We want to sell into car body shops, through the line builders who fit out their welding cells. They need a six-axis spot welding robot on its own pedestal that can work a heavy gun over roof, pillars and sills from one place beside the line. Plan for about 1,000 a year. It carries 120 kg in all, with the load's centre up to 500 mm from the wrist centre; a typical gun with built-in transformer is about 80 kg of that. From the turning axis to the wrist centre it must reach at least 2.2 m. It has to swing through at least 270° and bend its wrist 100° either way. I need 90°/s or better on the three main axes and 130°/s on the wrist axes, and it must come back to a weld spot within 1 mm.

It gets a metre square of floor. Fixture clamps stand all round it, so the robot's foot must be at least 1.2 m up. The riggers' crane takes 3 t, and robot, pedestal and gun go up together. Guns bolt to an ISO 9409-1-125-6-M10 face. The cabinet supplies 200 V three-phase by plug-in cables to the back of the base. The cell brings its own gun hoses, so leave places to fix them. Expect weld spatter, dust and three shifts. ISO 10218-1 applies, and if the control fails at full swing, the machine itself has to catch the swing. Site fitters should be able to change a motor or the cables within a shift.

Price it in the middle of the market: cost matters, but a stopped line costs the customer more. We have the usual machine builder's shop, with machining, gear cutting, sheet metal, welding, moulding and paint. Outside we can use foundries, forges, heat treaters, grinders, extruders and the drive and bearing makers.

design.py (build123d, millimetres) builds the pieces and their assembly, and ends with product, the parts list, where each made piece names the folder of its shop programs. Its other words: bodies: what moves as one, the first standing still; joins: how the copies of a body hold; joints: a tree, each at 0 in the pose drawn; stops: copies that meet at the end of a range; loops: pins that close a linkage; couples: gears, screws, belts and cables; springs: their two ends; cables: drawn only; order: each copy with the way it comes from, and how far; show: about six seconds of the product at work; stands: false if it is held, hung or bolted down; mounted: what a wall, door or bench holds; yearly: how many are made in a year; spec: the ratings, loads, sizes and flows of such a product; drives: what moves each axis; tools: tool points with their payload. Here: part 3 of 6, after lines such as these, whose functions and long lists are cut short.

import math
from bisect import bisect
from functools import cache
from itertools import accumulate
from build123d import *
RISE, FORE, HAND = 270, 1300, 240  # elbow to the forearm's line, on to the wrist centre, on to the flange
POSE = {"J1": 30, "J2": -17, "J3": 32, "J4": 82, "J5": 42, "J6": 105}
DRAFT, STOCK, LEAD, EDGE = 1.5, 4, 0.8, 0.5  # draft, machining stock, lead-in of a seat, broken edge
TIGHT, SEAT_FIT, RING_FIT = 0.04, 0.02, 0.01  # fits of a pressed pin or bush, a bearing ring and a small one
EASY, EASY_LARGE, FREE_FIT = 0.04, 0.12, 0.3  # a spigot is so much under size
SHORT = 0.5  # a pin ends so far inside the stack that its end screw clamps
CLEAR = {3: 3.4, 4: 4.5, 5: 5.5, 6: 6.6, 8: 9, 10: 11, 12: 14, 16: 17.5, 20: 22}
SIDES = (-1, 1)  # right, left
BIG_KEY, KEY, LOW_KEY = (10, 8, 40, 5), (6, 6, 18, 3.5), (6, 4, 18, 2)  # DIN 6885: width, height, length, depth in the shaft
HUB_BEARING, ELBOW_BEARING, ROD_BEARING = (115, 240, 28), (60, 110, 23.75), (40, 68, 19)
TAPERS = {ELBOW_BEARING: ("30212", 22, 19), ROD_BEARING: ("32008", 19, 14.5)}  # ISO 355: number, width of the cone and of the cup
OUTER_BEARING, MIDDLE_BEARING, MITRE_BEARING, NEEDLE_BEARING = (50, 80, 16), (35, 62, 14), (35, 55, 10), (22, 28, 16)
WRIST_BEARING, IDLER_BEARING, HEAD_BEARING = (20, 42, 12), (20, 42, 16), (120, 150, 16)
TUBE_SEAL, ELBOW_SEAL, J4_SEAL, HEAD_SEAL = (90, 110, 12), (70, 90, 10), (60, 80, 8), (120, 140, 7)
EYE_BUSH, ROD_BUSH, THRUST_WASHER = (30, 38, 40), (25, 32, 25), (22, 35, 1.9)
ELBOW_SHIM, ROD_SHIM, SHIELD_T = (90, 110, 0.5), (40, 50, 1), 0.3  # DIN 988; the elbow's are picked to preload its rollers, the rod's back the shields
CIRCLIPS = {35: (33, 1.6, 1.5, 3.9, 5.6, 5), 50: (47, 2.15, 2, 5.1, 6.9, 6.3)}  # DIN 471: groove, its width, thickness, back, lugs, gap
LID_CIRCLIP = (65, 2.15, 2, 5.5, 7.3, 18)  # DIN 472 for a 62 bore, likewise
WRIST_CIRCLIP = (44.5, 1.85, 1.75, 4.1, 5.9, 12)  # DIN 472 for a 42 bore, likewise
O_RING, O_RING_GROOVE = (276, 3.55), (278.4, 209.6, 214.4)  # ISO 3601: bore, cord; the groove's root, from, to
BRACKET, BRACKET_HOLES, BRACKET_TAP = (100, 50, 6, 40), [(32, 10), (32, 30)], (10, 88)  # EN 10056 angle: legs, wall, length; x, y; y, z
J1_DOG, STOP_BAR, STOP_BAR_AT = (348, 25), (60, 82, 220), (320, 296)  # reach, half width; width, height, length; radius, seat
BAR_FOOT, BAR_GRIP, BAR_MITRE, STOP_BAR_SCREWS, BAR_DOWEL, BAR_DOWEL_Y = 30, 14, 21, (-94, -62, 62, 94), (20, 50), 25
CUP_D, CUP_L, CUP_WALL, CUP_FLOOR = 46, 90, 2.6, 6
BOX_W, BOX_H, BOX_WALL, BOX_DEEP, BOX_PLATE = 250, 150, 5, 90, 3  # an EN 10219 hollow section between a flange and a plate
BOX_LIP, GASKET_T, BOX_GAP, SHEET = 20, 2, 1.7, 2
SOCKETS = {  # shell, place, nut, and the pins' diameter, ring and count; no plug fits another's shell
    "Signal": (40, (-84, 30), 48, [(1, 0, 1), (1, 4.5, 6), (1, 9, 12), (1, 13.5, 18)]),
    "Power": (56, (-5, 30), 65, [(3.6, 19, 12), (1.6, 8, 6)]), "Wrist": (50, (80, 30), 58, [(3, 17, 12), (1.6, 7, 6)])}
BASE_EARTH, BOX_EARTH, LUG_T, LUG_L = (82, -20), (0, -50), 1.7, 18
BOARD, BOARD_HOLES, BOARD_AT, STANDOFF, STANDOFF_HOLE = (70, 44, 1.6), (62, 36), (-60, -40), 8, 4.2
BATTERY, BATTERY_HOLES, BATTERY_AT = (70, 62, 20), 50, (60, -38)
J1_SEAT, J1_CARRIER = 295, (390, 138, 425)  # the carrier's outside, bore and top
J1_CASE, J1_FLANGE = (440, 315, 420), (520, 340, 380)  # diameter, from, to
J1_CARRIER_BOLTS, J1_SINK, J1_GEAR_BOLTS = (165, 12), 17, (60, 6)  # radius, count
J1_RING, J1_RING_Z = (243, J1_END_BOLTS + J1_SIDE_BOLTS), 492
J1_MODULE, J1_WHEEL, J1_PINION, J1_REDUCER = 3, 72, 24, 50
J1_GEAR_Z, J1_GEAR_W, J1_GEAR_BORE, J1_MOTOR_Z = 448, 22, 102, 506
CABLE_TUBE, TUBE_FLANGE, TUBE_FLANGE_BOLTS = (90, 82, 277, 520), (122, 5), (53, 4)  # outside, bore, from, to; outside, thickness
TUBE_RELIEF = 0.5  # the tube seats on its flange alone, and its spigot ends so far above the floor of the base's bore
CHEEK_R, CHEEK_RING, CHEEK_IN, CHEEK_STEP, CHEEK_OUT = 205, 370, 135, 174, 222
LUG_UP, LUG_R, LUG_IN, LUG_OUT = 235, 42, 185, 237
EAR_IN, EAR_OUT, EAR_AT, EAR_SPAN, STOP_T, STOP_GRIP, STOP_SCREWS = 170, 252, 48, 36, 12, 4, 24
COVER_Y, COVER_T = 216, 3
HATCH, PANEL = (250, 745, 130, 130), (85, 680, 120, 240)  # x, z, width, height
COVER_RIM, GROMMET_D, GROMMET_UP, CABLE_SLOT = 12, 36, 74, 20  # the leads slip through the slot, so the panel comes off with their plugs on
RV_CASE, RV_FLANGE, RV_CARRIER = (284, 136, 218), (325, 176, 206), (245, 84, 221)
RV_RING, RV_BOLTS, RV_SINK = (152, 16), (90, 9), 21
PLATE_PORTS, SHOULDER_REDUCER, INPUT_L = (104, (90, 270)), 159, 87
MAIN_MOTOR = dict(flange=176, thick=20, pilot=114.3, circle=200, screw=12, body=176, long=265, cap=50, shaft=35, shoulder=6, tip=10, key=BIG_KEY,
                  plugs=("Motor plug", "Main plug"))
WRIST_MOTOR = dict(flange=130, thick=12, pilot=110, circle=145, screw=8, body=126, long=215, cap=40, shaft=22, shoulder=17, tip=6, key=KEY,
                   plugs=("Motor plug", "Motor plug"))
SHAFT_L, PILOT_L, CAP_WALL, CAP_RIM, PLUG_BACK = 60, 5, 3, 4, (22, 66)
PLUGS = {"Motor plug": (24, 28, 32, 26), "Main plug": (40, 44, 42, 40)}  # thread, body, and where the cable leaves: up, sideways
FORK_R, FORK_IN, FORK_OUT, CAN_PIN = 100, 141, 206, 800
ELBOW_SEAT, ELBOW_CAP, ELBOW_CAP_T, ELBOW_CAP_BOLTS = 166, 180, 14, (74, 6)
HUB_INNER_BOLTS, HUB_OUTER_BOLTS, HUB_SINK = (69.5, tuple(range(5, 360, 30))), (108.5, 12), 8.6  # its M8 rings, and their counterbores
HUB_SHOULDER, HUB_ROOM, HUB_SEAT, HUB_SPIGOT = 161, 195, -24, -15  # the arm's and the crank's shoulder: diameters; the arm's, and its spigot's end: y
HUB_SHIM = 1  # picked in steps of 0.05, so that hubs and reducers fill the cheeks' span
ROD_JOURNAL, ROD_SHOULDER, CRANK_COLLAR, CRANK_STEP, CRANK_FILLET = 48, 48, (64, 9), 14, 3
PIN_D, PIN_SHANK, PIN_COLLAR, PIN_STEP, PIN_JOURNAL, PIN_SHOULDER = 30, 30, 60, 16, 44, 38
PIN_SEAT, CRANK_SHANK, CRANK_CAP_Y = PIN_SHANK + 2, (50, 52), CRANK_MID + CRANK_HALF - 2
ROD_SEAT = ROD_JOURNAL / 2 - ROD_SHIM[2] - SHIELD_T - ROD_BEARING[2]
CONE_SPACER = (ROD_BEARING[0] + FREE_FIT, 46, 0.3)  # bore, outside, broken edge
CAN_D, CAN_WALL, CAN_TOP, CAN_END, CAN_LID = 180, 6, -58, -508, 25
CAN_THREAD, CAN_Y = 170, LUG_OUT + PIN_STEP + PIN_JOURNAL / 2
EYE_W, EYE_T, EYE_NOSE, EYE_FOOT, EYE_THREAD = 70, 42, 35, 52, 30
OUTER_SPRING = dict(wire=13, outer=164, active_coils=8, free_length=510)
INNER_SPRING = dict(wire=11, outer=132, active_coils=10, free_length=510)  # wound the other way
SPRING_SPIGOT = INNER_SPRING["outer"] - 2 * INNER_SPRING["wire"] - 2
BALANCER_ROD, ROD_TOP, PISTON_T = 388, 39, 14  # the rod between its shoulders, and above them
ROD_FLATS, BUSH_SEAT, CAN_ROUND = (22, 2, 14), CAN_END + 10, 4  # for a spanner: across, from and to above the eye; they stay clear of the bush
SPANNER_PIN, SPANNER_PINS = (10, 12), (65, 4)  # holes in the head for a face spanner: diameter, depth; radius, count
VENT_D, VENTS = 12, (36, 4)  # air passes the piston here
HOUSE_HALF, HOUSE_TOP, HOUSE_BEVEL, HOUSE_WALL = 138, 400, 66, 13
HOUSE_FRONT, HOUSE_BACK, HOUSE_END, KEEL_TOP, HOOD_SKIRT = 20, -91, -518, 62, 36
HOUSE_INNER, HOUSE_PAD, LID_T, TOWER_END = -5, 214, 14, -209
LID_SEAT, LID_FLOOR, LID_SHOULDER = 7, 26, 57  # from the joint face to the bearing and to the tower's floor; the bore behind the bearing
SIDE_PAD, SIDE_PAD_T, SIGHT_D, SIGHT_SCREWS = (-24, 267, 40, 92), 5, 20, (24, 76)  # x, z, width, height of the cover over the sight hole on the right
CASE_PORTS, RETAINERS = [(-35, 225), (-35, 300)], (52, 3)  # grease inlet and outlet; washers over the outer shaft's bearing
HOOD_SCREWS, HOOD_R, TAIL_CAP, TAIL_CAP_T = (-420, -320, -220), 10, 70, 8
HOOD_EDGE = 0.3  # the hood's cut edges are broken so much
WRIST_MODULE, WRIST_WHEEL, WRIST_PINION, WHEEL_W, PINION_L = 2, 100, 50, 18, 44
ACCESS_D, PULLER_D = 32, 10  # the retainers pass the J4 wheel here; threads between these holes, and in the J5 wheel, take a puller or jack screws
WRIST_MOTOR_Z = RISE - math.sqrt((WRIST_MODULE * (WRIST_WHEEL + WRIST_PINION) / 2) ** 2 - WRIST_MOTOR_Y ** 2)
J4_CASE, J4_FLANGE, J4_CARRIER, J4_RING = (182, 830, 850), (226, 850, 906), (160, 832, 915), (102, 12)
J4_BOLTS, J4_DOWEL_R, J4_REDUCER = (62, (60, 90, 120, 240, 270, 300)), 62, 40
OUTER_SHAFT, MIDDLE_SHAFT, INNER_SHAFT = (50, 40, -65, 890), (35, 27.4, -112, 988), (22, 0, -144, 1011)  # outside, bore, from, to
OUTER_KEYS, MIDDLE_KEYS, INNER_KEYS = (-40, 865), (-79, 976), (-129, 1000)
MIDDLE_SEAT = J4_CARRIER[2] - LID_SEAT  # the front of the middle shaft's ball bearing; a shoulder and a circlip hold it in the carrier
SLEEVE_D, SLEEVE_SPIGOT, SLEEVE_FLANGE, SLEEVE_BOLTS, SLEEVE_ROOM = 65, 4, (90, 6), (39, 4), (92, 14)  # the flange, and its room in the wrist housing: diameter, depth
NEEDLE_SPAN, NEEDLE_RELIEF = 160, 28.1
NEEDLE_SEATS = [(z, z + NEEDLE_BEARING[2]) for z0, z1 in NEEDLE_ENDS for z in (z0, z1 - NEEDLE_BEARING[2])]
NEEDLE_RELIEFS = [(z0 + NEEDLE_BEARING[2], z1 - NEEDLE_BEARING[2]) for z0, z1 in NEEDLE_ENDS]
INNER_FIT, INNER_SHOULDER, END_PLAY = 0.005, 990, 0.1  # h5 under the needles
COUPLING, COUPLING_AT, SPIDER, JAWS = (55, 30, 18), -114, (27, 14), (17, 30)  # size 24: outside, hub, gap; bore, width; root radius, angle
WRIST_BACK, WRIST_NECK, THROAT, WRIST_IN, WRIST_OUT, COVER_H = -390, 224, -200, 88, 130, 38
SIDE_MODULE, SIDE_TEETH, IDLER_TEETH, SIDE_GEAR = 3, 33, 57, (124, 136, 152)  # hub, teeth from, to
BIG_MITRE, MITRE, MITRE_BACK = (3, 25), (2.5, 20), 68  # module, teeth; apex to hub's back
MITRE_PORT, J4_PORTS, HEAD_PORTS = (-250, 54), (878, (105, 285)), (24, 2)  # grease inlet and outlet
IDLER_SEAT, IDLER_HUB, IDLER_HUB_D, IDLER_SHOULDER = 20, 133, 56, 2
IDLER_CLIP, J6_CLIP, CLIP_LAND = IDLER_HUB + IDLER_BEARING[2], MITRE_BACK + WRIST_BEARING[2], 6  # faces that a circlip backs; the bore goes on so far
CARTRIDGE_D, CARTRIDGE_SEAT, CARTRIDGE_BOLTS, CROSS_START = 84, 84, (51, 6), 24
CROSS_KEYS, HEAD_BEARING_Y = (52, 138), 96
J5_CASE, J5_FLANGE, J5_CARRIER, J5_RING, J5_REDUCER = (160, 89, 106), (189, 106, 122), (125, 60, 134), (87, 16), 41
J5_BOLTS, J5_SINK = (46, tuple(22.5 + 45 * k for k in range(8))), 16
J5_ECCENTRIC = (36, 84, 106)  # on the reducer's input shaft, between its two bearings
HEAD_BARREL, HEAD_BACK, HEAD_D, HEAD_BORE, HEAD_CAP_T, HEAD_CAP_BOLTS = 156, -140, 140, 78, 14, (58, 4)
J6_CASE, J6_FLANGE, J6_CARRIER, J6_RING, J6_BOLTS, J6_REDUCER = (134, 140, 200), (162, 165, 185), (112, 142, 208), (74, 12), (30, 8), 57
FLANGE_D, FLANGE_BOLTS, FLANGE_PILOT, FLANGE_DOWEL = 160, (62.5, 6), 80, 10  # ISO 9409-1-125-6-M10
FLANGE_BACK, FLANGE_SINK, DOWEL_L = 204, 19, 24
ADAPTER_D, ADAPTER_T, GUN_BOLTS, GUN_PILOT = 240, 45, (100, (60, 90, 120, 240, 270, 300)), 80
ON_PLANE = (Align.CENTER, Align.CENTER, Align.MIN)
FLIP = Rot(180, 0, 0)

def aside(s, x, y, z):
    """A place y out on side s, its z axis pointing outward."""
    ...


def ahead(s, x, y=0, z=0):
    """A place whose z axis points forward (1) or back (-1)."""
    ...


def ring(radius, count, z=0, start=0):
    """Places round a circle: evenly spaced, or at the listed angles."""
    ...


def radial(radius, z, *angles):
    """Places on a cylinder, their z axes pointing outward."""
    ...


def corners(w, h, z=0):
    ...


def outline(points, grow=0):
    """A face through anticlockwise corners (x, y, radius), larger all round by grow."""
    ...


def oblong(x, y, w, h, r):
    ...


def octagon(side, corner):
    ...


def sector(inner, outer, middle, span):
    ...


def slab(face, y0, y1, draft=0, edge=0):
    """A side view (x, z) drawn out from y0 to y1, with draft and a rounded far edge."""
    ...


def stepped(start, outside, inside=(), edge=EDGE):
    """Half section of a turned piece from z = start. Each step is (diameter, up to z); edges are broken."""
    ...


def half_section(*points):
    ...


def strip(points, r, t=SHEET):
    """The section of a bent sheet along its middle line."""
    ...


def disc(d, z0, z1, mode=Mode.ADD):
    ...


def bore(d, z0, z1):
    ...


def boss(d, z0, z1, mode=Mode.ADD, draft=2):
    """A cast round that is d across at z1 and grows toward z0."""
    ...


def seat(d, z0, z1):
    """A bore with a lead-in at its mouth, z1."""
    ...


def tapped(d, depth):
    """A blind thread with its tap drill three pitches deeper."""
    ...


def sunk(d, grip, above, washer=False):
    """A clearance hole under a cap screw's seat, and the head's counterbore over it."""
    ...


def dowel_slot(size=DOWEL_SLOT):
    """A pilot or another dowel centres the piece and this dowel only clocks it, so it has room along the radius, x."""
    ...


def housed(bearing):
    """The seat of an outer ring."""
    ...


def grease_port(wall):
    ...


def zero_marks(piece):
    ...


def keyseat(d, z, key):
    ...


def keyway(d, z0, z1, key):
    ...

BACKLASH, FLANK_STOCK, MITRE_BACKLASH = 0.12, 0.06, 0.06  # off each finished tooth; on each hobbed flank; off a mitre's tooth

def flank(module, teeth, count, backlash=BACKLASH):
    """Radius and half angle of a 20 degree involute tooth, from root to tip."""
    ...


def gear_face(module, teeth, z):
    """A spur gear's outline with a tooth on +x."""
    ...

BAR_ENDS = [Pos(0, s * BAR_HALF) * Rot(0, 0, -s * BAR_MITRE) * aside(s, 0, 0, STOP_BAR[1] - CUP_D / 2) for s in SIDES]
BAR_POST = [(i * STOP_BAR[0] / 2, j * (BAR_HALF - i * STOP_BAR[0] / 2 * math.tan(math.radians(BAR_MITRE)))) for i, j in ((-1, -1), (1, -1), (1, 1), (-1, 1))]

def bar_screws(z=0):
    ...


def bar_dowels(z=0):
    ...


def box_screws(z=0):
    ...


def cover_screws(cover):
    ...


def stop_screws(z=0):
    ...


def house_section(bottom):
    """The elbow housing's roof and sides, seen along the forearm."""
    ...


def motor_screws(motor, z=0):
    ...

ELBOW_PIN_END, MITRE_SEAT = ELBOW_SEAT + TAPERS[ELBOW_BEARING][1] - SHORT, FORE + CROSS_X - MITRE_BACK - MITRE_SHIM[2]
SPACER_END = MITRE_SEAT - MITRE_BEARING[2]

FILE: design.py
@cache
def blank(piece):
    """Half sections of the turned pieces, as they leave the lathe."""
    tip = lambda module, teeth: module * (teeth + 2)
    hub, teeth_from, teeth_to = SIDE_GEAR
    shaft, outer, wide = WRIST_BEARING
    race, journal = housed(WRIST_BEARING), [(PIN_COLLAR, PIN_STEP - 4), (PIN_SHOULDER, PIN_STEP), (PIN_D - SEAT_FIT, PIN_STEP + PIN_JOURNAL)]
    tail, cone = HOUSE_HALF - SHEET, ELBOW_SEAT + ELBOW_BEARING[2]
    can_bore, relief, bush_end = CAN_D - 2 * CAN_WALL, 20 - 3.6, BUSH_SEAT + ROD_BUSH[2]
    rod, (collar, collar_t) = ROD_BEARING[0] - SEAT_FIT, CRANK_COLLAR
    section = stepped(*{
        "cable tube": (CABLE_TUBE[2] + TUBE_RELIEF, [(CABLE_TUBE[0] - EASY_LARGE, J1_SEAT), (TUBE_FLANGE[0], J1_SEAT + TUBE_FLANGE[1]), (CABLE_TUBE[0], CABLE_TUBE[3])], [(CABLE_TUBE[1], CABLE_TUBE[3])], LEAD),
        "crush cup": (0, [(CUP_D, CUP_L)], [(0, CUP_FLOOR), (CUP_D - 2 * CUP_WALL, CUP_L)]),
        "centre gear": (-4, [(J1_GEAR_BORE - EASY, 0), (tip(J1_MODULE, J1_WHEEL), J1_GEAR_W)], [(CABLE_TUBE[0] + 4, J1_GEAR_W)]),
        "j1 pinion": (-SHAFT_L - 0.5, [(tip(J1_MODULE, J1_PINION), -34), (56, -MAIN_MOTOR["shoulder"])], [(MAIN_MOTOR["shaft"], -MAIN_MOTOR["shoulder"])]),
        "wrist pinion": (0, [(tip(WRIST_MODULE, WRIST_PINION), WHEEL_W + 2), (40, PINION_L)], [(WRIST_MOTOR["shaft"], PINION_L)]),
        "j4 wheel": (OUTER_SHAFT[2] + 2, [(tip(WRIST_MODULE, WRIST_WHEEL), OUTER_SHAFT[2] + 2 + WHEEL_W), (70, HOUSE_INNER - 3), (59, HOUSE_INNER)], [(OUTER_SHAFT[0] - TIGHT, HOUSE_INNER)]),
        "j5 wheel": (HOUSE_BACK - LID_SEAT, [(43, HOUSE_BACK - 3), (56, HOUSE_BACK + 4), (tip(WRIST_MODULE, WRIST_WHEEL), HOUSE_BACK + 4 + WHEEL_W)], [(MIDDLE_SHAFT[0] - TIGHT, HOUSE_BACK + 4 + WHEEL_W)]),
        "side gear": (hub, [(32, teeth_from), (tip(SIDE_MODULE, SIDE_TEETH), teeth_to)], [(shaft, teeth_to)]),
        "idler": (IDLER_HUB - IDLER_SHOULDER, [(IDLER_HUB_D, teeth_from), (tip(SIDE_MODULE, IDLER_TEETH), teeth_to), (IDLER_HUB_D, IDLER_CLIP + CLIP_LAND)],
                  [(outer - 5, IDLER_HUB), (race, IDLER_CLIP + CLIP_LAND)]),
        "idler pin": (WRIST_OUT - IDLER_SEAT + 1, [(shaft + SEAT_FIT, WRIST_OUT), (26, IDLER_HUB), (shaft - RING_FIT, IDLER_HUB + IDLER_BEARING[2] - 0.5)]),
        "cross shaft": (CROSS_START, [(shaft + RING_FIT, MITRE_BACK + wide), (25, hub - wide), (shaft - RING_FIT, teeth_to - 0.5)]),
        "cartridge": (MITRE_BACK, [(CARTRIDGE_D - EASY, CARTRIDGE_SEAT), (HEAD_BEARING[0] + SEAT_FIT, hub)], [(race, MITRE_BACK + wide), (outer - 5, hub - wide), (race, hub)]),
        "mitre spacer": (MIDDLE_SEAT, [(42, SPACER_END)], [(MIDDLE_SHAFT[0] + EASY_LARGE, SPACER_END)]),
        "bearing sleeve": (J4_CARRIER[2] - SLEEVE_SPIGOT, [(housed(MIDDLE_BEARING) - SEAT_FIT, J4_CARRIER[2]), (SLEEVE_FLANGE[0], J4_CARRIER[2] + SLEEVE_FLANGE[1]), (SLEEVE_D, MITRE_SEAT)],
                           [(housed(MITRE_BEARING), MITRE_SEAT)]),
        "elbow pin": (-ELBOW_PIN_END, [(ELBOW_BEARING[0] - SEAT_FIT, ELBOW_PIN_END)], (), LEAD),
        "elbow spacer": (tail, [(ELBOW_SEAL[0], ELBOW_SEAT)], [(ELBOW_BEARING[0] + SEAT_FIT, ELBOW_SEAT)], LEAD),
        "elbow cap": (cone + ELBOW_SHIM[2], [(ELBOW_BEARING[1] - FREE_FIT, FORK_OUT), (ELBOW_CAP, FORK_OUT + ELBOW_CAP_T)], [(ELBOW_BEARING[1] - 14, FORK_OUT + 4), (0, FORK_OUT + ELBOW_CAP_T)], LEAD),
        "tail pin": (-tail, [(ROD_SHOULDER - EASY, -ROD_JOURNAL / 2), (rod, tail - SHORT)]),
        "tail sleeve": (ROD_JOURNAL / 2, [(ROD_SHOULDER - EASY, tail)], [(ROD_BEARING[0], tail)]),
        "cone spacer": (-ROD_SEAT, [(CONE_SPACER[1], ROD_SEAT)], [(CONE_SPACER[0], ROD_SEAT)], CONE_SPACER[2]),
        "pivot pin": (-PIN_SHANK, [(PIN_D - EASY, 0), *journal]),
        "crank pin": (-CRANK_SHANK[1], [(CRANK_SHANK[0] + TIGHT, 0), (collar, collar_t), (rod, CRANK_STEP + ROD_JOURNAL - SHORT)]),
        "fillet ring": (collar_t, [(ROD_SHIM[1] + 6, CRANK_STEP)], [(ROD_BEARING[0] + 2 * CRANK_FILLET, collar_t + CRANK_FILLET), (ROD_BEARING[0] + EASY_LARGE, CRANK_STEP)]),
        "can": (CAN_END + 8, [(CAN_D, CAN_TOP - 8)], [(can_bore, CAN_TOP - 8)]),
        "can bottom": (CAN_END, [(CAN_D, CAN_END + 8), (can_bore - 0.5, CAN_END + 18), (SPRING_SPIGOT, CAN_END + 24), (60, bush_end)], [(ROD_BUSH[0] + 2, BUSH_SEAT), (ROD_BUSH[1], bush_end)]),
        "can head": (CAN_TOP - CAN_LID, [(CAN_THREAD, CAN_TOP - 12), (CAN_THREAD - 3, CAN_TOP - 8), (CAN_D, CAN_TOP), (40, -EYE_FOOT)]),
        "piston": (0, [(SPRING_SPIGOT, 4), (can_bore - 0.8, PISTON_T)], [(20.5, PISTON_T)]),
        "balancer rod": (-EYE_THREAD, [(20, -5), (relief, 0), (ROD_BUSH[0], BALANCER_ROD), (relief, BALANCER_ROD + 5), (20, BALANCER_ROD + ROD_TOP)]),
        "head cap": (-5, [(HEAD_BORE + 8 - EASY, 0), (HEAD_D + 4, HEAD_CAP_T)], (), LEAD),
        "tool flange": (FLANGE_BACK, [(FLANGE_D, HAND)], [(J6_CARRIER[0], J6_CARRIER[2]), (40, HAND - 8), (FLANGE_PILOT, HAND)], LEAD),
        "gun adapter": (-6, [(FLANGE_PILOT - EASY, 0), (ADAPTER_D, ADAPTER_T)], [(40, ADAPTER_T - 6), (GUN_PILOT, ADAPTER_T)], LEAD),
    }[piece])
    if piece == "can bottom":
        return (section & Plane.XZ * outline([(0, CAN_END), (CAN_D / 2, CAN_END, CAN_ROUND), (CAN_D / 2, CAN_TOP), (0, CAN_TOP)])).face()
    return section.fillet_2d(CRANK_FILLET, section.vertices().sort_by_distance((rod / 2, 0, collar_t))[:1]) if piece == "crank pin" else section


def make_cable_tube():
    with BuildPart() as tube:
        revolve(blank("cable tube"))
        with Locations(ring(*TUBE_FLANGE_BOLTS, J1_SEAT)):
            bore(CLEAR[6], 0, TUBE_FLANGE[1])
    return tube.part


def cut_teeth(module, teeth, z0, z1):
    extrude(gear_face(module, teeth, z0), amount=z1 - z0, dir=(0, 0, 1), mode=Mode.INTERSECT)


def make_centre_gear():
    with BuildPart() as gear:
        revolve(blank("centre gear"))
        with Locations(ring(*J1_GEAR_BOLTS, J1_GEAR_W - 9)):
            sunk(8, J1_GEAR_W, 9)
        cut_teeth(J1_MODULE, J1_WHEEL, -5, J1_GEAR_W + 1)
    return gear.part


KEYED_GEARS = {  # module, teeth, bore, key
    "j1 pinion": (J1_MODULE, J1_PINION, MAIN_MOTOR["shaft"], BIG_KEY),
    "wrist pinion": (WRIST_MODULE, WRIST_PINION, WRIST_MOTOR["shaft"], KEY),
    "j4 wheel": (WRIST_MODULE, WRIST_WHEEL, OUTER_SHAFT[0] - TIGHT, LOW_KEY),
    "j5 wheel": (WRIST_MODULE, WRIST_WHEEL, MIDDLE_SHAFT[0] - TIGHT, LOW_KEY),
    "side gear": (SIDE_MODULE, SIDE_TEETH, WRIST_BEARING[0], KEY),
}


def keyed_gear(piece):
    module, teeth, d, key = KEYED_GEARS[piece]
    box = blank(piece).bounding_box()
    with BuildPart() as gear:
        revolve(blank(piece))
        keyway(d, box.min.Z, box.max.Z, key)
        cut_teeth(module, teeth, box.min.Z - 1, box.max.Z + 1)
    return gear.part


def make_j1_pinion():
    return keyed_gear("j1 pinion")


def make_wrist_pinion():
    return keyed_gear("wrist pinion")


def puller_threads(z=0):
    return ring(*RETAINERS, z, 180 / RETAINERS[1])


def make_j4_wheel():
    with BuildPart() as wheel:
        add(keyed_gear("j4 wheel"))
        with Locations(ring(*RETAINERS)):
            bore(ACCESS_D, HOUSE_BACK, HOUSE_INNER)
        with Locations(puller_threads()):
            bore(PULLER_D, HOUSE_BACK, HOUSE_INNER)
    return wheel.part


def make_j5_wheel():
    with BuildPart() as wheel:
        add(keyed_gear("j5 wheel"))
        with Locations(puller_threads()):
            bore(PULLER_D, HOUSE_BACK, HOUSE_INNER)
    return wheel.part


def make_side_gear():
    return keyed_gear("side gear")


def make_idler():
    with BuildPart() as gear:
        revolve(blank("idler"))
        bore(WRIST_CIRCLIP[0], IDLER_CLIP, IDLER_CLIP + WRIST_CIRCLIP[1])
        cut_teeth(SIDE_MODULE, IDLER_TEETH, SIDE_GEAR[0], IDLER_CLIP + CLIP_LAND + 1)
    return gear.part


def make_idler_pin():
    with BuildPart() as pin:
        revolve(blank("idler pin"))
        bore(CLEAR[6], WRIST_IN, SIDE_GEAR[2])
    return pin.part


def make_cross_shaft():
    with BuildPart() as shaft:
        revolve(blank("cross shaft"))
        for z in CROSS_KEYS:
            keyseat(WRIST_BEARING[0], z, KEY)
        with Locations((0, 0, SIDE_GEAR[2] - 0.5)):
            tapped(6, 15)
    return shaft.part


def make_cartridge():
    with BuildPart() as cartridge:
        revolve(blank("cartridge"))
        with Locations(ring(*CARTRIDGE_BOLTS, SIDE_GEAR[0] - 10)):
            sunk(8, SIDE_GEAR[0] - 10 - CARTRIDGE_SEAT, 10)
    return cartridge.part


# Each circlip's place is the face that it backs, and its z axis points away from it
OUTER_CLIPS = [Pos(0, 0, HOUSE_INNER + OUTER_BEARING[2])]
MIDDLE_CLIPS = [Pos(0, 0, HOUSE_BACK + 4 + WHEEL_W), Pos(0, 0, MIDDLE_SEAT - MIDDLE_BEARING[2]) * FLIP]


def hollow_shaft(sizes, keys, clips):
    d, inner, start, end = sizes
    groove, wide = CIRCLIPS[d][:2]
    with BuildPart() as shaft:
        revolve(half_section((inner / 2, start), (d / 2 - LEAD, start), ((d + SEAT_FIT) / 2, start + LEAD), ((d + SEAT_FIT) / 2, end - LEAD), (d / 2 - LEAD, end), (inner / 2, end)))
        for z in keys:
            keyseat(d, z, LOW_KEY)
        with Locations(clips):
            add(Solid.revolve(stepped(0, [(d + 1, wide)], [(groove, wide)], 0), 360, Axis.Z), mode=Mode.SUBTRACT)
    return shaft.part


def make_outer_shaft():
    return hollow_shaft(OUTER_SHAFT, OUTER_KEYS, OUTER_CLIPS)


def make_middle_shaft():
    with BuildPart() as shaft:
        add(hollow_shaft(MIDDLE_SHAFT, MIDDLE_KEYS, MIDDLE_CLIPS))
        for z0, z1 in NEEDLE_SEATS:
            bore(housed(NEEDLE_BEARING), z0, z1)  # N6
        for z0, z1 in NEEDLE_RELIEFS:
            bore(NEEDLE_RELIEF, z0, z1)
    return shaft.part


def make_inner_shaft():
    d, _, start, end = INNER_SHAFT
    r, nose = (d - INNER_FIT) / 2, (WRIST_BEARING[0] + RING_FIT) / 2
    with BuildPart() as shaft:
        revolve(half_section((0, start), (r - LEAD, start), (r, start + LEAD), (r, INNER_SHOULDER), (nose, INNER_SHOULDER), (nose, end), (0, end)))
        for size, z in zip((d, WRIST_BEARING[0]), INNER_KEYS):
            keyseat(size, z, KEY)
    return shaft.part


def plain(piece):
    with BuildPart() as turned:
        revolve(blank(piece))
    return turned.part


def make_mitre_spacer():
    return plain("mitre spacer")


def sleeve_screws(z=0):
    return ring(*SLEEVE_BOLTS, J4_CARRIER[2] + z, 45)


def make_bearing_sleeve():
    with BuildPart() as sleeve:
        revolve(blank("bearing sleeve"))
        with Locations(sleeve_screws()):
            bore(CLEAR[6], 0, SLEEVE_FLANGE[1])
    return sleeve.part

def make_hub_shim():
    with BuildPart() as shim:
        disc(HUB_SHOULDER, 0, HUB_SHIM)
        bore(HUB_BEARING[0] + FREE_FIT, 0, HUB_SHIM)
        with Locations(ring(*HUB_INNER_BOLTS)):
            bore(CLEAR[8], 0, HUB_SHIM)
    return shim.part


def make_fillet_ring():  # it bridges the crank pin's fillet
    return plain("fillet ring")


def make_cone_spacer():  # it carries the end screw's 35 kN past the rollers, and is ground to the length that leaves them 2 kN
    return plain("cone spacer")


def make_elbow_spacer():  # it centres the housing in the fork, and the seal runs on it
    return plain("elbow spacer")


def make_elbow_pin():  # a sliding fit; its end screws clamp cones, spacers and housing, and their threads take a puller
    with BuildPart() as pin:
        revolve(blank("elbow pin"))
        with Locations(Pos(0, 0, ELBOW_PIN_END), Pos(0, 0, -ELBOW_PIN_END) * FLIP):
            tapped(10, 22)
    return pin.part


def make_elbow_cap():
    with BuildPart() as cap:
        revolve(blank("elbow cap"))
        with Locations(ring(*ELBOW_CAP_BOLTS, FORK_OUT + 6)):
            sunk(8, 6, ELBOW_CAP_T)
    return cap.part


def make_tail_pin():
    tail = HOUSE_HALF - SHEET
    with BuildPart() as pin:
        revolve(blank("tail pin"))
        with Locations(Pos(0, 0, tail - SHORT), Pos(0, 0, -tail) * FLIP):
            tapped(10, 22)
    return pin.part


def make_tail_sleeve():
    with BuildPart() as sleeve:
        revolve(blank("tail sleeve"))
    return sleeve.part


def make_pivot_pin():
    with BuildPart() as pin:
        revolve(blank("pivot pin"))
        bore(CLEAR[10], -PIN_SHANK, PIN_STEP + PIN_JOURNAL)
    return pin.part


def make_crank_pin():
    with BuildPart() as pin:
        revolve(blank("crank pin"))
        with Locations(Pos(0, 0, CRANK_STEP + ROD_JOURNAL - SHORT), Pos(0, 0, -CRANK_SHANK[1]) * FLIP):
            tapped(10, 23)
    return pin.part


def make_can():
    with BuildPart() as can:
        revolve(blank("can"))
        bore(CAN_THREAD, CAN_TOP - CAN_LID - 3, CAN_TOP)
    return can.part


def make_can_bottom():
    with BuildPart() as bottom:
        revolve(blank("can bottom"))
    return bottom.part


def make_can_head():
    with BuildPart() as head:
        revolve(blank("can head"))
        bore(20, CAN_TOP - CAN_LID, 0)
        with Locations(ring(*SPANNER_PINS, CAN_TOP)):
            bore(SPANNER_PIN[0], -SPANNER_PIN[1], 0)
    return head.part


def make_piston():
    with BuildPart() as piston:
        revolve(blank("piston"))
        with Locations(ring(*VENTS)):
            bore(VENT_D, 0, PISTON_T)
    return piston.part


def make_balancer_rod():
    across, z0, z1 = ROD_FLATS
    with BuildPart() as rod:
        revolve(blank("balancer rod"))
        with Locations(radial(across / 2, (z0 + z1) / 2, 0, 180)):
            Box(z1 - z0, across, across, align=ON_PLANE, mode=Mode.SUBTRACT)
    return rod.part


def pin_span(lean):
    """From pin to pin of a balancer when the lower arm leans so far."""
    return math.sqrt(CAN_PIN ** 2 + LUG_UP ** 2 - 2 * CAN_PIN * LUG_UP * math.cos(math.radians(lean)))


SPAN, SPRING_SEAT = pin_span(POSE["J2"]), CAN_END + 18
SPRING_FITTED = EYE_FOOT - SPAN + BALANCER_ROD + 4 - SPRING_SEAT


def coil(sizes):
    with BuildPart() as spring:
        disc(sizes["outer"], 0, SPRING_FITTED)
        bore(sizes["outer"] - 2 * sizes["wire"], 0, SPRING_FITTED)
    return spring.part


def make_outer_spring():
    return coil(OUTER_SPRING)


def make_inner_spring():
    return coil(INNER_SPRING)


EYE_SIDE = [(-EYE_W / 2, -EYE_FOOT, 3), (EYE_W / 2, -EYE_FOOT, 3), (EYE_W / 2, EYE_NOSE - 18, 6), (EYE_W / 2 - 18, EYE_NOSE, 6), (18 - EYE_W / 2, EYE_NOSE, 6), (-EYE_W / 2, EYE_NOSE - 18, 6)]


def make_eye_block():
    with BuildPart() as eye:
        extrude(outline(EYE_SIDE), amount=EYE_T / 2, both=True)
        seat(EYE_BUSH[1], -EYE_T / 2, EYE_T / 2)
        with Locations(aside(-1, 0, EYE_FOOT, 0)):
            bore(20, -EYE_FOOT, 0)
    return eye.part


def make_head_cap():
    with BuildPart() as cap:
        revolve(blank("head cap"))
        with Locations(ring(*HEAD_CAP_BOLTS, 7)):
            sunk(6, 7, HEAD_CAP_T)
        with Locations(ring(*HEAD_PORTS, HEAD_CAP_T)):
            grease_port(HEAD_CAP_T + 5)
    return cap.part


def make_tool_flange():  # ISO 9409-1-125-6-M10
    with BuildPart() as flange:
        revolve(blank("tool flange"))
        with Locations(ring(*J6_BOLTS, HAND - FLANGE_SINK)):
            sunk(10, HAND - FLANGE_BACK, FLANGE_SINK)
        with Locations(ring(*FLANGE_BOLTS, HAND)):
            tapped(10, 20)
        with Locations((0, FLANGE_BOLTS[0], HAND)):
            bore(FLANGE_DOWEL, -12, 0)
        zero_marks("Tool flange")
    return flange.part


def make_gun_adapter():
    with BuildPart() as adapter:
        revolve(blank("gun adapter"))
        with Locations(ring(*FLANGE_BOLTS, ADAPTER_T - 12)):
            sunk(10, ADAPTER_T, 12)
        with Locations(ring(*GUN_BOLTS, ADAPTER_T)):
            tapped(10, 22)
        with Locations(Rot(0, 0, 90) * Pos(FLANGE_BOLTS[0], 0) * FLIP):
            dowel_slot()
    return adapter.part


# Sheet and plate

WASHERS = {"pin": (44, 10, 5), "shaft": (30, 6, 3), "tail": (TAIL_CAP, 10, TAIL_CAP_T)}  # outside, screw, thickness


def end_washer(outside, screw, thick):  # it bridges from a screw's head to a hub or ring, so it is quenched and tempered
    with BuildPart() as washer:
        disc(outside, 0, thick)
        bore(CLEAR[screw], 0, thick)
    return washer.part


def make_pin_washer():
    return end_washer(*WASHERS["pin"])


def make_shaft_washer():
    return end_washer(*WASHERS["shaft"])


def make_tail_cap():
    return end_washer(*WASHERS["tail"])


def make_stop_block():
    with BuildPart() as block:
        extrude(sector(EAR_IN, CHEEK_R - 2, 0, EAR_SPAN), amount=STOP_T, dir=(0, 0, 1))
        fillet(block.edges().filter_by(Axis.Z), 4)
        with Locations(stop_screws(STOP_GRIP)):
            sunk(8, STOP_GRIP, STOP_T)
    return block.part


def make_stop_bar():
    with BuildPart() as bar:
        Box(STOP_BAR[0], STOP_BAR[2], BAR_FOOT, align=ON_PLANE)
        extrude(outline(BAR_POST), amount=STOP_BAR[1])
        with Locations(BAR_ENDS):
            tapped(10, 17)
        with Locations(bar_screws(BAR_GRIP)):
            sunk(16, BAR_GRIP, BAR_FOOT)
        with Locations(bar_dowels()):
            bore(BAR_DOWEL[0] + EASY, 0, BAR_DOWEL[1] / 2 + 2)
    return bar.part


def make_crush_cup():
    with BuildPart() as cup:
        revolve(blank("crush cup"))
        bore(CLEAR[10], 0, CUP_FLOOR)
    return cup.part


BRACKET_CLIP = Plane((0, *BRACKET_TAP), x_dir=(0, -1, 0), z_dir=(-1, 0, 0)).location


def make_cable_bracket():
    high, foot, wall, long = BRACKET
    with BuildPart() as bracket:
        add(slab(outline([(0, 0), (foot, 0), (foot, wall), (wall, wall), (wall, high), (0, high)]), 0, long))
        with Locations(BRACKET_HOLES):
            bore(CLEAR[6], 0, wall)
        with Locations(BRACKET_CLIP):
            bore(6, -wall, 0)
    return bracket.part


def turret_cover(cover, grommet):
    with BuildPart() as sheet:
        with BuildSketch():
            RectangleRounded(*cover[2:], 8)
            with Locations(cover_screws(cover)):
                Circle(CLEAR[6] / 2, mode=Mode.SUBTRACT)
            if grommet:
                with Locations((0, GROMMET_UP)):
                    Circle(GROMMET_D / 2, mode=Mode.SUBTRACT)
                    Rectangle(CABLE_SLOT, cover[3], align=(Align.CENTER, Align.MIN), mode=Mode.SUBTRACT)
        extrude(amount=COVER_T)
    return sheet.part


def make_hatch():
    return turret_cover(HATCH, False)


def make_cable_panel():
    return turret_cover(PANEL, True)


def make_sight_cover():
    with BuildPart() as sheet:
        with BuildSketch():
            RectangleRounded(*SIDE_PAD[2:], 8)
            with Locations(corners(*SIGHT_SCREWS)):
                Circle(CLEAR[6] / 2, mode=Mode.SUBTRACT)
        extrude(amount=COVER_T)
    return sheet.part


def board_holes(z=0):
    return [Pos(*BOARD_AT) * p for p in corners(*BOARD_HOLES, z)]


def battery_holes(z=0):
    return [Pos(*BATTERY_AT) * p for p in ring(BATTERY_HOLES / 2, 2, z)]


def box_outline(grow=0):
    return outline(oblong(0, 0, BOX_W, BOX_H, 2 * BOX_WALL), grow)


def box_frame(thick):
    with BuildPart() as frame:
        with BuildSketch():
            add(outline(oblong(0, 0, BOX_W + 2 * BOX_LIP, BOX_H + 2 * BOX_LIP, BOX_LIP / 2)))
            add(box_outline(-BOX_WALL), mode=Mode.SUBTRACT)
            with Locations(box_screws()):
                Circle(CLEAR[6] / 2, mode=Mode.SUBTRACT)
        extrude(amount=thick)
    return frame.part


def make_box_flange():
    return box_frame(BOX_WALL)


def make_box_gasket():
    return box_frame(GASKET_T)


def make_connector_box():
    with BuildPart() as box:
        with BuildSketch(Plane.XY.offset(BOX_GAP + BOX_WALL)):
            add(box_outline())
            add(box_outline(-BOX_WALL), mode=Mode.SUBTRACT)
        extrude(amount=BOX_DEEP - BOX_PLATE - BOX_GAP - BOX_WALL)
    return box.part


def make_connector_plate():
    holes = [(d + 0.5, [at]) for d, at, *_ in SOCKETS.values()] + [(STANDOFF_HOLE, board_holes()), (CLEAR[4], battery_holes()), (8, [BATTERY_AT]), (CLEAR[6], [BOX_EARTH])]
    with BuildPart() as plate:
        with BuildSketch():
            add(box_outline(-2))
            for d, places in holes:
                with Locations(places):
                    Circle(d / 2, mode=Mode.SUBTRACT)
        extrude(amount=BOX_PLATE)
    return plate.part


def hood_line():
    """The middle of the hood's sheet, seen along the forearm."""
    a, top, bevel = HOUSE_HALF - SHEET / 2, HOUSE_TOP - SHEET / 2, HOUSE_BEVEL - SHEET / 2 * (1 - math.tan(math.pi / 8))
    return [(-a, HOOD_SKIRT + 1), (-a, top - bevel), (bevel - a, top), (a - bevel, top), (a, top - bevel), (a, HOOD_SKIRT + 1)]


def make_hood():
    section = strip(hood_line(), HOOD_R)
    with BuildPart() as hood:
        extrude(Plane.YZ.offset(HOUSE_END) * section, amount=HOUSE_BACK - 1 - HOUSE_END, dir=(1, 0, 0))
        rims = hood.faces().filter_by(Plane.YZ) + hood.faces().group_by(Axis.Z)[0]
        chamfer([e for e in rims.edges() if e.length > 2 * SHEET], HOOD_EDGE)
        with Locations([aside(1, x, 0, HOOD_SKIRT + 9) for x in HOOD_SCREWS]):
            bore(7, -HOUSE_HALF, HOUSE_HALF)
    return hood.part


def hood_end_flat():
    with BuildSketch() as flat:
        add(outline(house_section(KEEL_TOP + 2), -SHEET - 0.03))
        with Locations((0, WRIST_MOTOR_Z + 60)):
            with GridLocations(110, 22, 2, 8):  # cooling slots
                SlotOverall(80, 7, mode=Mode.SUBTRACT)
    return flat.face()


def make_hood_end():
    flat = hood_end_flat()
    with BuildPart() as end:
        extrude(flat, amount=SHEET)
        chamfer(end.faces().filter_by(Plane.XY).edges(), HOOD_EDGE)
    return end.part


# Moulded caps

def cap_screws(motor, z=0):
    return ring(motor["body"] / 2 - 6, 4, z, 45)


def cap_body(motor, wall=0):
    """A twelve-sided cup with a flute for each screw; with a wall, the room in it."""
    with BuildPart() as cup:
        with BuildSketch():
            RegularPolygon(motor["body"] / 2 - 4 - wall, 12, major_radius=False, rotation=0)
        extrude(amount=motor["cap"] - wall, taper=3)
        chamfer(cup.edges().group_by(Axis.Z)[-1], 4 - wall / 2)
        with Locations([p * FLIP for p in cap_screws(motor)]):
            boss(11 + 2 * wall, -motor["cap"], 0, Mode.SUBTRACT)
    return cup.part


def encoder_cap(motor):
    with BuildPart() as cap:
        with BuildSketch():
            RegularPolygon(motor["body"] / 2 + 1, 12, major_radius=False, rotation=0)
        extrude(amount=CAP_RIM, taper=2)
        add(cap_body(motor))
        add(cap_body(motor, CAP_WALL), mode=Mode.SUBTRACT)
        with Locations(cap_screws(motor)):
            bore(CLEAR[4], 0, CAP_RIM)
    return cap.part


def make_main_cap():
    return encoder_cap(MAIN_MOTOR)


def make_wrist_cap():
    return encoder_cap(WRIST_MOTOR)


# Bought units

def plug_places(motor):
    return [ahead(1, motor["body"] / 2 + 4, 0, motor["long"] - back) for back in PLUG_BACK]


def motor_zones(motor):
    """The rotor's diameter, and where the rotor pack and the brake start and end."""
    return 0.55 * motor["body"], (36, motor["long"] - 80), (motor["long"] - 62, motor["long"] - 14)


def make_motor_case(motor):
    rotor, pack, brake = motor_zones(motor)
    side, body, long = motor["flange"], motor["body"], motor["long"]
    with BuildPart() as case:
        extrude(outline(octagon(side, side / 16)), amount=motor["thick"])
        disc(motor["pilot"] - EASY, -PILOT_L, 0)
        for across, z0, z1 in ((body - 2, motor["thick"], 45), (body, 45, long - 84), (body - 2, long - 84, long)):
            extrude(Pos(0, 0, z0) * outline(octagon(across, 0.29 * across)), amount=z1 - z0)
        for plug, at in zip(motor["plugs"], plug_places(motor)):
            thread = PLUGS[plug][0]
            with Locations(at):
                Box(thread + 10, thread + 10, 6, align=(Align.CENTER, Align.CENTER, Align.MAX))
                disc(thread, 0, 10)
        bore(motor["shaft"] + 8.1, -PILOT_L, long)
        bore(rotor + 2, pack[0] - 0.1, pack[1] + 0.1)
        bore(0.72 * body, *brake)
        with Locations(motor_screws(motor)):
            bore(CLEAR[motor["screw"]], 0, motor["thick"])
        with Locations(cap_screws(motor, long)):
            bore(4, -12, 0)
    return case.part


def motor_key_z(motor):
    return -(SHAFT_L + motor["shoulder"]) / 2


def make_motor_rotor(motor):
    rotor, pack, _ = motor_zones(motor)
    journal = motor["shaft"] + 8
    with BuildPart() as shaft:
        revolve(stepped(-SHAFT_L, [(motor["shaft"] - RING_FIT, -motor["shoulder"]), (journal, pack[0]), (rotor, pack[1]), (journal, motor["long"] - 1), (10, motor["long"] + 14)]))
        keyseat(motor["shaft"], motor_key_z(motor), motor["key"])
        bore(motor["tip"], -SHAFT_L, 28 - SHAFT_L)
    return shaft.part


def make_motor_brake(motor):
    with BuildPart() as brake:
        disc(0.72 * motor["body"], *motor_zones(motor)[2])
        bore(motor["shaft"] + 9, 0, motor["long"])
    return brake.part


def make_pulse_coder(motor):
    with BuildPart() as coder:
        revolve(stepped(motor["long"], [(84, motor["long"] + 6), (72, motor["long"] + 28)], [(10.2, motor["long"] + 16), (0, motor["long"] + 28)]))
    return coder.part


def make_motor_plug(thread, body, high, out):
    with BuildPart() as plug:
        revolve(stepped(0, [(body + 4, 14), (body, high + body / 2 + 1)], edge=1.5))
        with Locations(aside(-1, 0, 0, high)):
            disc(body - 6, 0, out)
        bore(thread, 0, 10)
    return plug.part


def make_j1_case():
    (d, z0, z1), (flange, f0, f1) = J1_CASE, J1_FLANGE
    with BuildPart() as case:
        revolve(stepped(z0, [(d, f0), (flange, f1), (d - EASY_LARGE, z1)], [(J1_CARRIER[0] + 0.1, z1)], LEAD))
        with Locations(ring(*J1_RING)):
            bore(12, f0, f1)
    return case.part


def make_j1_carrier():
    d, inner, top = J1_CARRIER
    with BuildPart() as carrier:
        revolve(stepped(J1_SEAT, [(d - EASY_LARGE, top)], [(inner, top - 40), (inner + 20, top - 20), (inner, top)], LEAD))
        with Locations(ring(*J1_CARRIER_BOLTS, top - J1_SINK)):
            sunk(16, top - J1_SEAT, J1_SINK)
    return carrier.part


def make_j1_input():
    _, d, top = J1_CARRIER
    with BuildPart() as sleeve:
        revolve(stepped(J1_SEAT + 10, [(d - 0.1, top - 39.95), (d + 19.9, top - 20.05), (d - 0.1, J1_GEAR_Z)], [(J1_GEAR_BORE, J1_GEAR_Z)]))
        with Locations(ring(*J1_GEAR_BOLTS, J1_GEAR_Z)):
            bore(8, -20, 0)
    return sleeve.part


def make_shoulder_case():
    (d, z0, z1), (flange, f0, f1) = RV_CASE, RV_FLANGE
    pilot, (root, g0, g1) = d - EASY_LARGE, O_RING_GROOVE
    with BuildPart() as case:
        revolve(stepped(z0, [(pilot, f0), (flange, f1), (pilot, g0), (root, g1), (pilot, z1)], [(RV_CARRIER[0] + 0.1, z1)]))
        with Locations(ring(*RV_RING)):
            bore(13, f0, f1)
    return case.part


def make_o_ring():
    with BuildPart() as seal:
        Torus((O_RING_GROOVE[0] + RV_CASE[0]) / 4, O_RING[1] / 2)
    return seal.part


def make_shoulder_carrier():
    d, z0, z1 = RV_CARRIER
    with BuildPart() as carrier:
        revolve(stepped(z0, [(d - EASY_LARGE, z1)], [(0, z0 + 20), (61, z1)], LEAD))
        with Locations(ring(*RV_BOLTS, z1 - RV_SINK)):
            sunk(16, z1, RV_SINK)
    return carrier.part


def make_shoulder_input():
    """The reducer's input gear, in the motor's frame."""
    top = -MAIN_MOTOR["shoulder"]
    with BuildPart() as gear:
        revolve(stepped(-INPUT_L, [(42, -SHAFT_L - 6), (60, top)], [(CLEAR[10], -SHAFT_L - 1), (MAIN_MOTOR["shaft"], top)]))
        keyway(MAIN_MOTOR["shaft"], -SHAFT_L, top, BIG_KEY)
    return gear.part


def j4_ports():
    return radial(J4_FLANGE[0] / 2, J4_PORTS[0], *J4_PORTS[1])


def make_j4_case():
    (d, z0, z1), (flange, _, f1) = J4_CASE, J4_FLANGE
    with BuildPart() as case:
        revolve(stepped(z0, [(d - EASY, z1), (flange, f1)], [(J4_CARRIER[0] + 0.1, f1)], LEAD))
        with Locations(ring(*J4_RING, z1 + 44)):
            sunk(8, 44, 20)
        with Locations(j4_ports()):
            grease_port((flange - J4_CARRIER[0]) / 2)
    return case.part


def make_j4_carrier():
    d, z0, z1 = J4_CARRIER
    (_, outer, wide), (neck, seal, lip), end = MIDDLE_BEARING, J4_SEAL, OUTER_SHAFT[3]
    room = [(seal, z0 + lip), (neck + 2, z0 + lip + 1.95), (70, end - lip - 1.95), (neck + 2, end - lip), (seal, end + 1)]
    with BuildPart() as carrier:
        revolve(stepped(z0, [(d - EASY, z1)], [*room, (outer - 6, MIDDLE_SEAT - wide), (housed(MIDDLE_BEARING), z1)], LEAD))
        bore(LID_CIRCLIP[0], MIDDLE_SEAT, MIDDLE_SEAT + LID_CIRCLIP[1])
        with Locations((J4_DOWEL_R, 0, z1)):
            bore(FLANGE_DOWEL, -DOWEL_L / 2, 0)
        with Locations(ring(*J4_BOLTS, z1)):
            bore(12, -26, 0)
        with Locations(sleeve_screws()):
            bore(6, -12, 0)
    return carrier.part


def make_j4_input():
    (d, _, _, end), (neck, _, lip), start = OUTER_SHAFT, J4_SEAL, J4_CARRIER[1]
    with BuildPart() as sleeve:
        revolve(stepped(start, [(neck, start + lip + 2), (69.9, end - lip - 2), (neck, end)], [(d + SEAT_FIT + EASY, end)]))
        keyway(d, start, end, LOW_KEY)
    return sleeve.part


def make_j5_case():
    (d, z0, z1), (flange, _, f1) = J5_CASE, J5_FLANGE
    with BuildPart() as case:
        revolve(stepped(z0, [(d - EASY, z1), (flange, f1)], [(J5_CARRIER[0] + 0.1, f1)]))
        with Locations(ring(*J5_RING)):
            bore(CLEAR[6], z1, f1)
    return case.part


def make_j5_carrier():
    (d, z0, z1), (cam, cam0, cam1) = J5_CARRIER, J5_ECCENTRIC
    with BuildPart() as carrier:
        revolve(stepped(z0, [(d - EASY, z1)], [(0, z0 + 5), (28.1, cam0 - END_PLAY), (cam + 0.1, cam1 + END_PLAY), (28.1, SIDE_GEAR[0] - 1), (52, z1)]))
        with Locations(ring(*J5_BOLTS, z1 - J5_SINK)):
            sunk(10, z1, J5_SINK)
    return carrier.part


def make_j5_input():
    (hub, _, end), (cam, cam0, cam1) = SIDE_GEAR, J5_ECCENTRIC
    with BuildPart() as shaft:
        revolve(stepped(J5_CARRIER[1] + 6, [(28, cam0), (cam, cam1), (28, hub), (WRIST_BEARING[0], end - 0.5)]))
        keyseat(WRIST_BEARING[0], CROSS_KEYS[1], KEY)
        bore(6, end - 18, end)
    return shaft.part


def make_j6_case():
    (d, z0, z1), (flange, f0, f1) = J6_CASE, J6_FLANGE
    with BuildPart() as case:
        revolve(stepped(z0, [(d - EASY, f0), (flange, f1), (d, z1)], [(J6_CARRIER[0] + 0.1, z1)]))
        with Locations(ring(*J6_RING)):
            bore(CLEAR[6], f0, f1)
    return case.part


def make_j6_carrier():
    d, z0, z1 = J6_CARRIER
    with BuildPart() as carrier:
        revolve(stepped(z0, [(d - EASY, z1)], [(25.1, z1 - 8), (0, z1)]))
        with Locations(ring(*J6_BOLTS, z1)):
            bore(10, -25, 0)
    return carrier.part


def make_j6_input():
    with BuildPart() as shaft:
        revolve(stepped(CROSS_START, [(WRIST_BEARING[0] + RING_FIT, MITRE_BACK + WRIST_BEARING[2]), (25, J6_CARRIER[2] - 9)]))
        keyseat(WRIST_BEARING[0], CROSS_KEYS[0], KEY)
    return shaft.part


def make_mitre(size, d, key, front, back, hub, screw_z):
    """A stock mitre gear: its apex is the origin, its hub lies toward +z."""
    module, teeth = size
    r, cone = module * teeth / 2, module * teeth / math.sqrt(2)
    side, points = flank(module, teeth * math.sqrt(2), 3, MITRE_BACKLASH)[-3:], []
    side[0] = (cone - 1.25 * module, side[0][1])
    for k in range(teeth):
        for way, run in ((-1, side), (1, side[::-1])):
            for radius, half in run:
                lean, turn = math.pi / 4 + math.atan(radius / cone - 1), 2 * math.pi * k / teeth + way * half * 1.36
                points.append(Vector(math.tan(lean) * math.cos(turn), math.tan(lean) * math.sin(turn), 1))
    toe, m = 0.73 * r, 1.1 * module
    with BuildPart() as gear:
        loft([Face(Wire.make_polygon([p * z for p in points])) for z in (r / 2, back + 1)], ruled=True)
        nose = [(toe - m, toe + m), (toe - m, front)] if front > toe + m else [(2 * toe - front, front)]
        revolve(half_section((d / 2, front), *nose[::-1], (toe + m, toe - m), (r + m, r - m), (r - 2 * m, r + 2 * m), (hub / 2, r + 3 * m), (hub / 2, back), (d / 2, back)), mode=Mode.INTERSECT)
        keyway(d, 0, back, key)
        with Locations(aside(1, 0, 0, screw_z)):
            bore(6, 0, hub)
    return gear.part


def make_coupling_hub():
    (d, long, gap), (root, span) = COUPLING, JAWS
    with BuildPart() as hub:
        revolve(stepped(0, [(d, long)], [(INNER_SHAFT[0] - SEAT_FIT, long)]))
        for at in range(0, 360, 90):
            extrude(Pos(0, 0, long) * sector(root, d / 2 - EDGE, at + 22.5, span), amount=gap - 2, dir=(0, 0, 1))
        keyway(INNER_SHAFT[0], 0, long, KEY)
        with Locations(aside(-1, 0, 0, long / 2)):
            bore(6, 0, d)
    return hub.part


def make_coupling_spider():
    (d, long, gap), (hole, wide), (root, span) = COUPLING, SPIDER, JAWS
    with BuildPart() as spider:
        with BuildSketch(Plane.XY.offset(long + (gap - wide) / 2)):
            Circle(d / 2 - EDGE)
            Circle(hole / 2, mode=Mode.SUBTRACT)
            for at in range(0, 360, 45):
                add(sector(root, d, at + 22.5, span), mode=Mode.SUBTRACT)
        extrude(amount=wide)
        with Locations(ring(d / 2 - 5, 4)):  # nubs keep it off the hubs' faces
            disc(3, long, long + gap)
    return spider.part


def make_circlip(groove, _, thick, back, lug, gap):  # DIN 471
    r = groove / 2
    with BuildPart() as clip:
        with BuildSketch():
            with Locations((0, 0.2 * back)):
                Circle(r + 0.8 * back)
            Rectangle(gap + 10, r + lug, align=(Align.CENTER, Align.MAX))
            Circle(r + lug, mode=Mode.INTERSECT)
            Circle(r, mode=Mode.SUBTRACT)
            Rectangle(gap, groove, align=(Align.CENTER, Align.MAX), mode=Mode.SUBTRACT)
            with Locations([(s * (gap + 5) / 2, -r - lug / 2 + 0.6) for s in SIDES]):
                Circle(1.25, mode=Mode.SUBTRACT)
        extrude(amount=thick)
    return clip.part


def make_bore_circlip(groove, _, thick, back, lug, gap):  # DIN 472
    r = groove / 2
    with BuildPart() as clip:
        with BuildSketch():
            Circle(r)
            with Locations((0, -0.2 * back)):
                Circle(r - 0.8 * back, mode=Mode.SUBTRACT)
            add(sector(r - lug, r, -90, math.degrees((gap + 2 * lug) / r)))
            add(sector(r / 2, groove, -90, math.degrees(gap / r)), mode=Mode.SUBTRACT)
            with Locations(ring(r - lug / 2 - 0.6, tuple(s * math.degrees((gap + lug) / groove) - 90 for s in SIDES))):
                Circle(1.25, mode=Mode.SUBTRACT)
        extrude(amount=thick)
    return clip.part


def make_inner_ring(d, outer, wide, share=0.32):
    with BuildPart() as race:
        revolve(stepped(0, [(d + share * (outer - d), wide)], [(d, wide)], 0.3))
    return race.part


def make_outer_ring(d, outer, wide, share=0.32):
    with BuildPart() as race:
        revolve(stepped(0, [(outer, wide)], [(d + share * (outer - d) + 0.1, wide)], 0.3))
    return race.part


def make_hub_inner_ring():
    with BuildPart() as race:
        add(make_inner_ring(*HUB_BEARING, 0.5))
        with Locations(ring(*HUB_INNER_BOLTS)):
            bore(8, 0, HUB_BEARING[2])
    return race.part


def hub_outer_screws():
    return ring(*HUB_OUTER_BOLTS, HUB_BEARING[2] - HUB_SINK)


def make_hub_outer_ring():
    with BuildPart() as race:
        add(make_outer_ring(*HUB_BEARING, 0.5))
        with Locations(hub_outer_screws()):
            sunk(8, HUB_BEARING[2], HUB_SINK)
    return race.part


def make_cone(d, outer, wide):
    """A tapered roller bearing's inner ring with its rollers."""
    _, cone, cup = TAPERS[d, outer, wide]
    small, large = (d + 0.6 * (outer - d)) / 2, (d + 0.85 * (outer - d)) / 2
    with BuildPart() as race:
        revolve(half_section((d / 2, wide - cone), (small - 2, wide - cone), (small, 3), (large, cup), (small - 2, wide), (d / 2 + 1, wide), (d / 2, wide - 1)))
    return race.part


def make_cup(d, outer, wide):
    *_, cup = TAPERS[d, outer, wide]
    small, large = (d + 0.6 * (outer - d)) / 2 + 0.04, (d + 0.85 * (outer - d)) / 2 + 0.04
    with BuildPart() as race:
        revolve(half_section((small, 0), (outer / 2 - 1, 0), (outer / 2, 1), (outer / 2, cup), (large, cup), (small, 3)))
    return race.part


def make_sleeve(d, outer, long, over=0, play=0.08):
    """A bush, needle bearing or thrust washer with its running clearance."""
    with BuildPart() as sleeve:
        revolve(stepped(0, [(outer + over, long)], [(d + play, long)], 0.3))
    return sleeve.part


def make_shim(d, outer, thick):
    with BuildPart() as shim:
        disc(outer - FREE_FIT, 0, thick)
        bore(d + 0.1, 0, thick)
    return shim.part


def make_plain_washer(d, outer, thick):  # ISO 7089
    with BuildPart() as washer:
        revolve(stepped(0, [(outer, thick)], [(d, thick)], 0))
    return washer.part


def make_rod_shield():
    """It is clamped on the cone, and its rim runs on the cup."""
    d, outer, wide = ROD_BEARING
    with BuildPart() as shield:
        revolve(stepped(TAPERS[ROD_BEARING][2] + 0.03, [(outer - 2, wide + SHIELD_T)], [(outer - 2 - 2 * SHIELD_T, wide), (d + 0.1, wide + SHIELD_T)], 0))
    return shield.part


def make_lip_seal(d, outer, wide):
    with BuildPart() as seal:
        revolve(half_section((d / 2 + 1, 0), (outer / 2 + 0.1, 0), (outer / 2 + 0.1, wide), (outer / 2 - 2, wide), (outer / 2 - 2, 2), (d / 2 + 3, 2), (d / 2 + 2, wide - 1), (d / 2 - 0.2, wide - 2)))
    return seal.part


def socket(across, top, depth):
    extrude(Pos(0, 0, top - depth) * Face(Wire.make_polygon([p.position for p in ring(across / math.sqrt(3), 6)])), amount=depth, mode=Mode.SUBTRACT)


HEX = {3: 2.5, 4: 3, 6: 5, 8: 6, 10: 8, 12: 10, 16: 14, 20: 17}
HEAD = {3: 5.5, 4: 7, 6: 10, 8: 13, 10: 16, 12: 18, 16: 24, 20: 30}


@cache
def make_cap_screw(d, long):  # ISO 4762
    with BuildPart() as screw:
        revolve(stepped(-long, [(d, 0), (HEAD[d], d)], edge=0))
        socket(HEX[d], d, 0.55 * d)
    return screw.part


def make_button_screw():  # ISO 7380 M6x16
    with BuildPart() as screw:
        revolve(half_section((0, -16), (3, -16), (3, 0), (5.25, 0), (5.25, 0.8), (4.2, 2.3), (2.8, 3.3), (0, 3.3)))
        socket(4, 3.3, 2.1)
    return screw.part


def make_stud(d, z0, z1):
    with BuildPart() as stud:
        disc(d, z0, z1)
    return stud.part
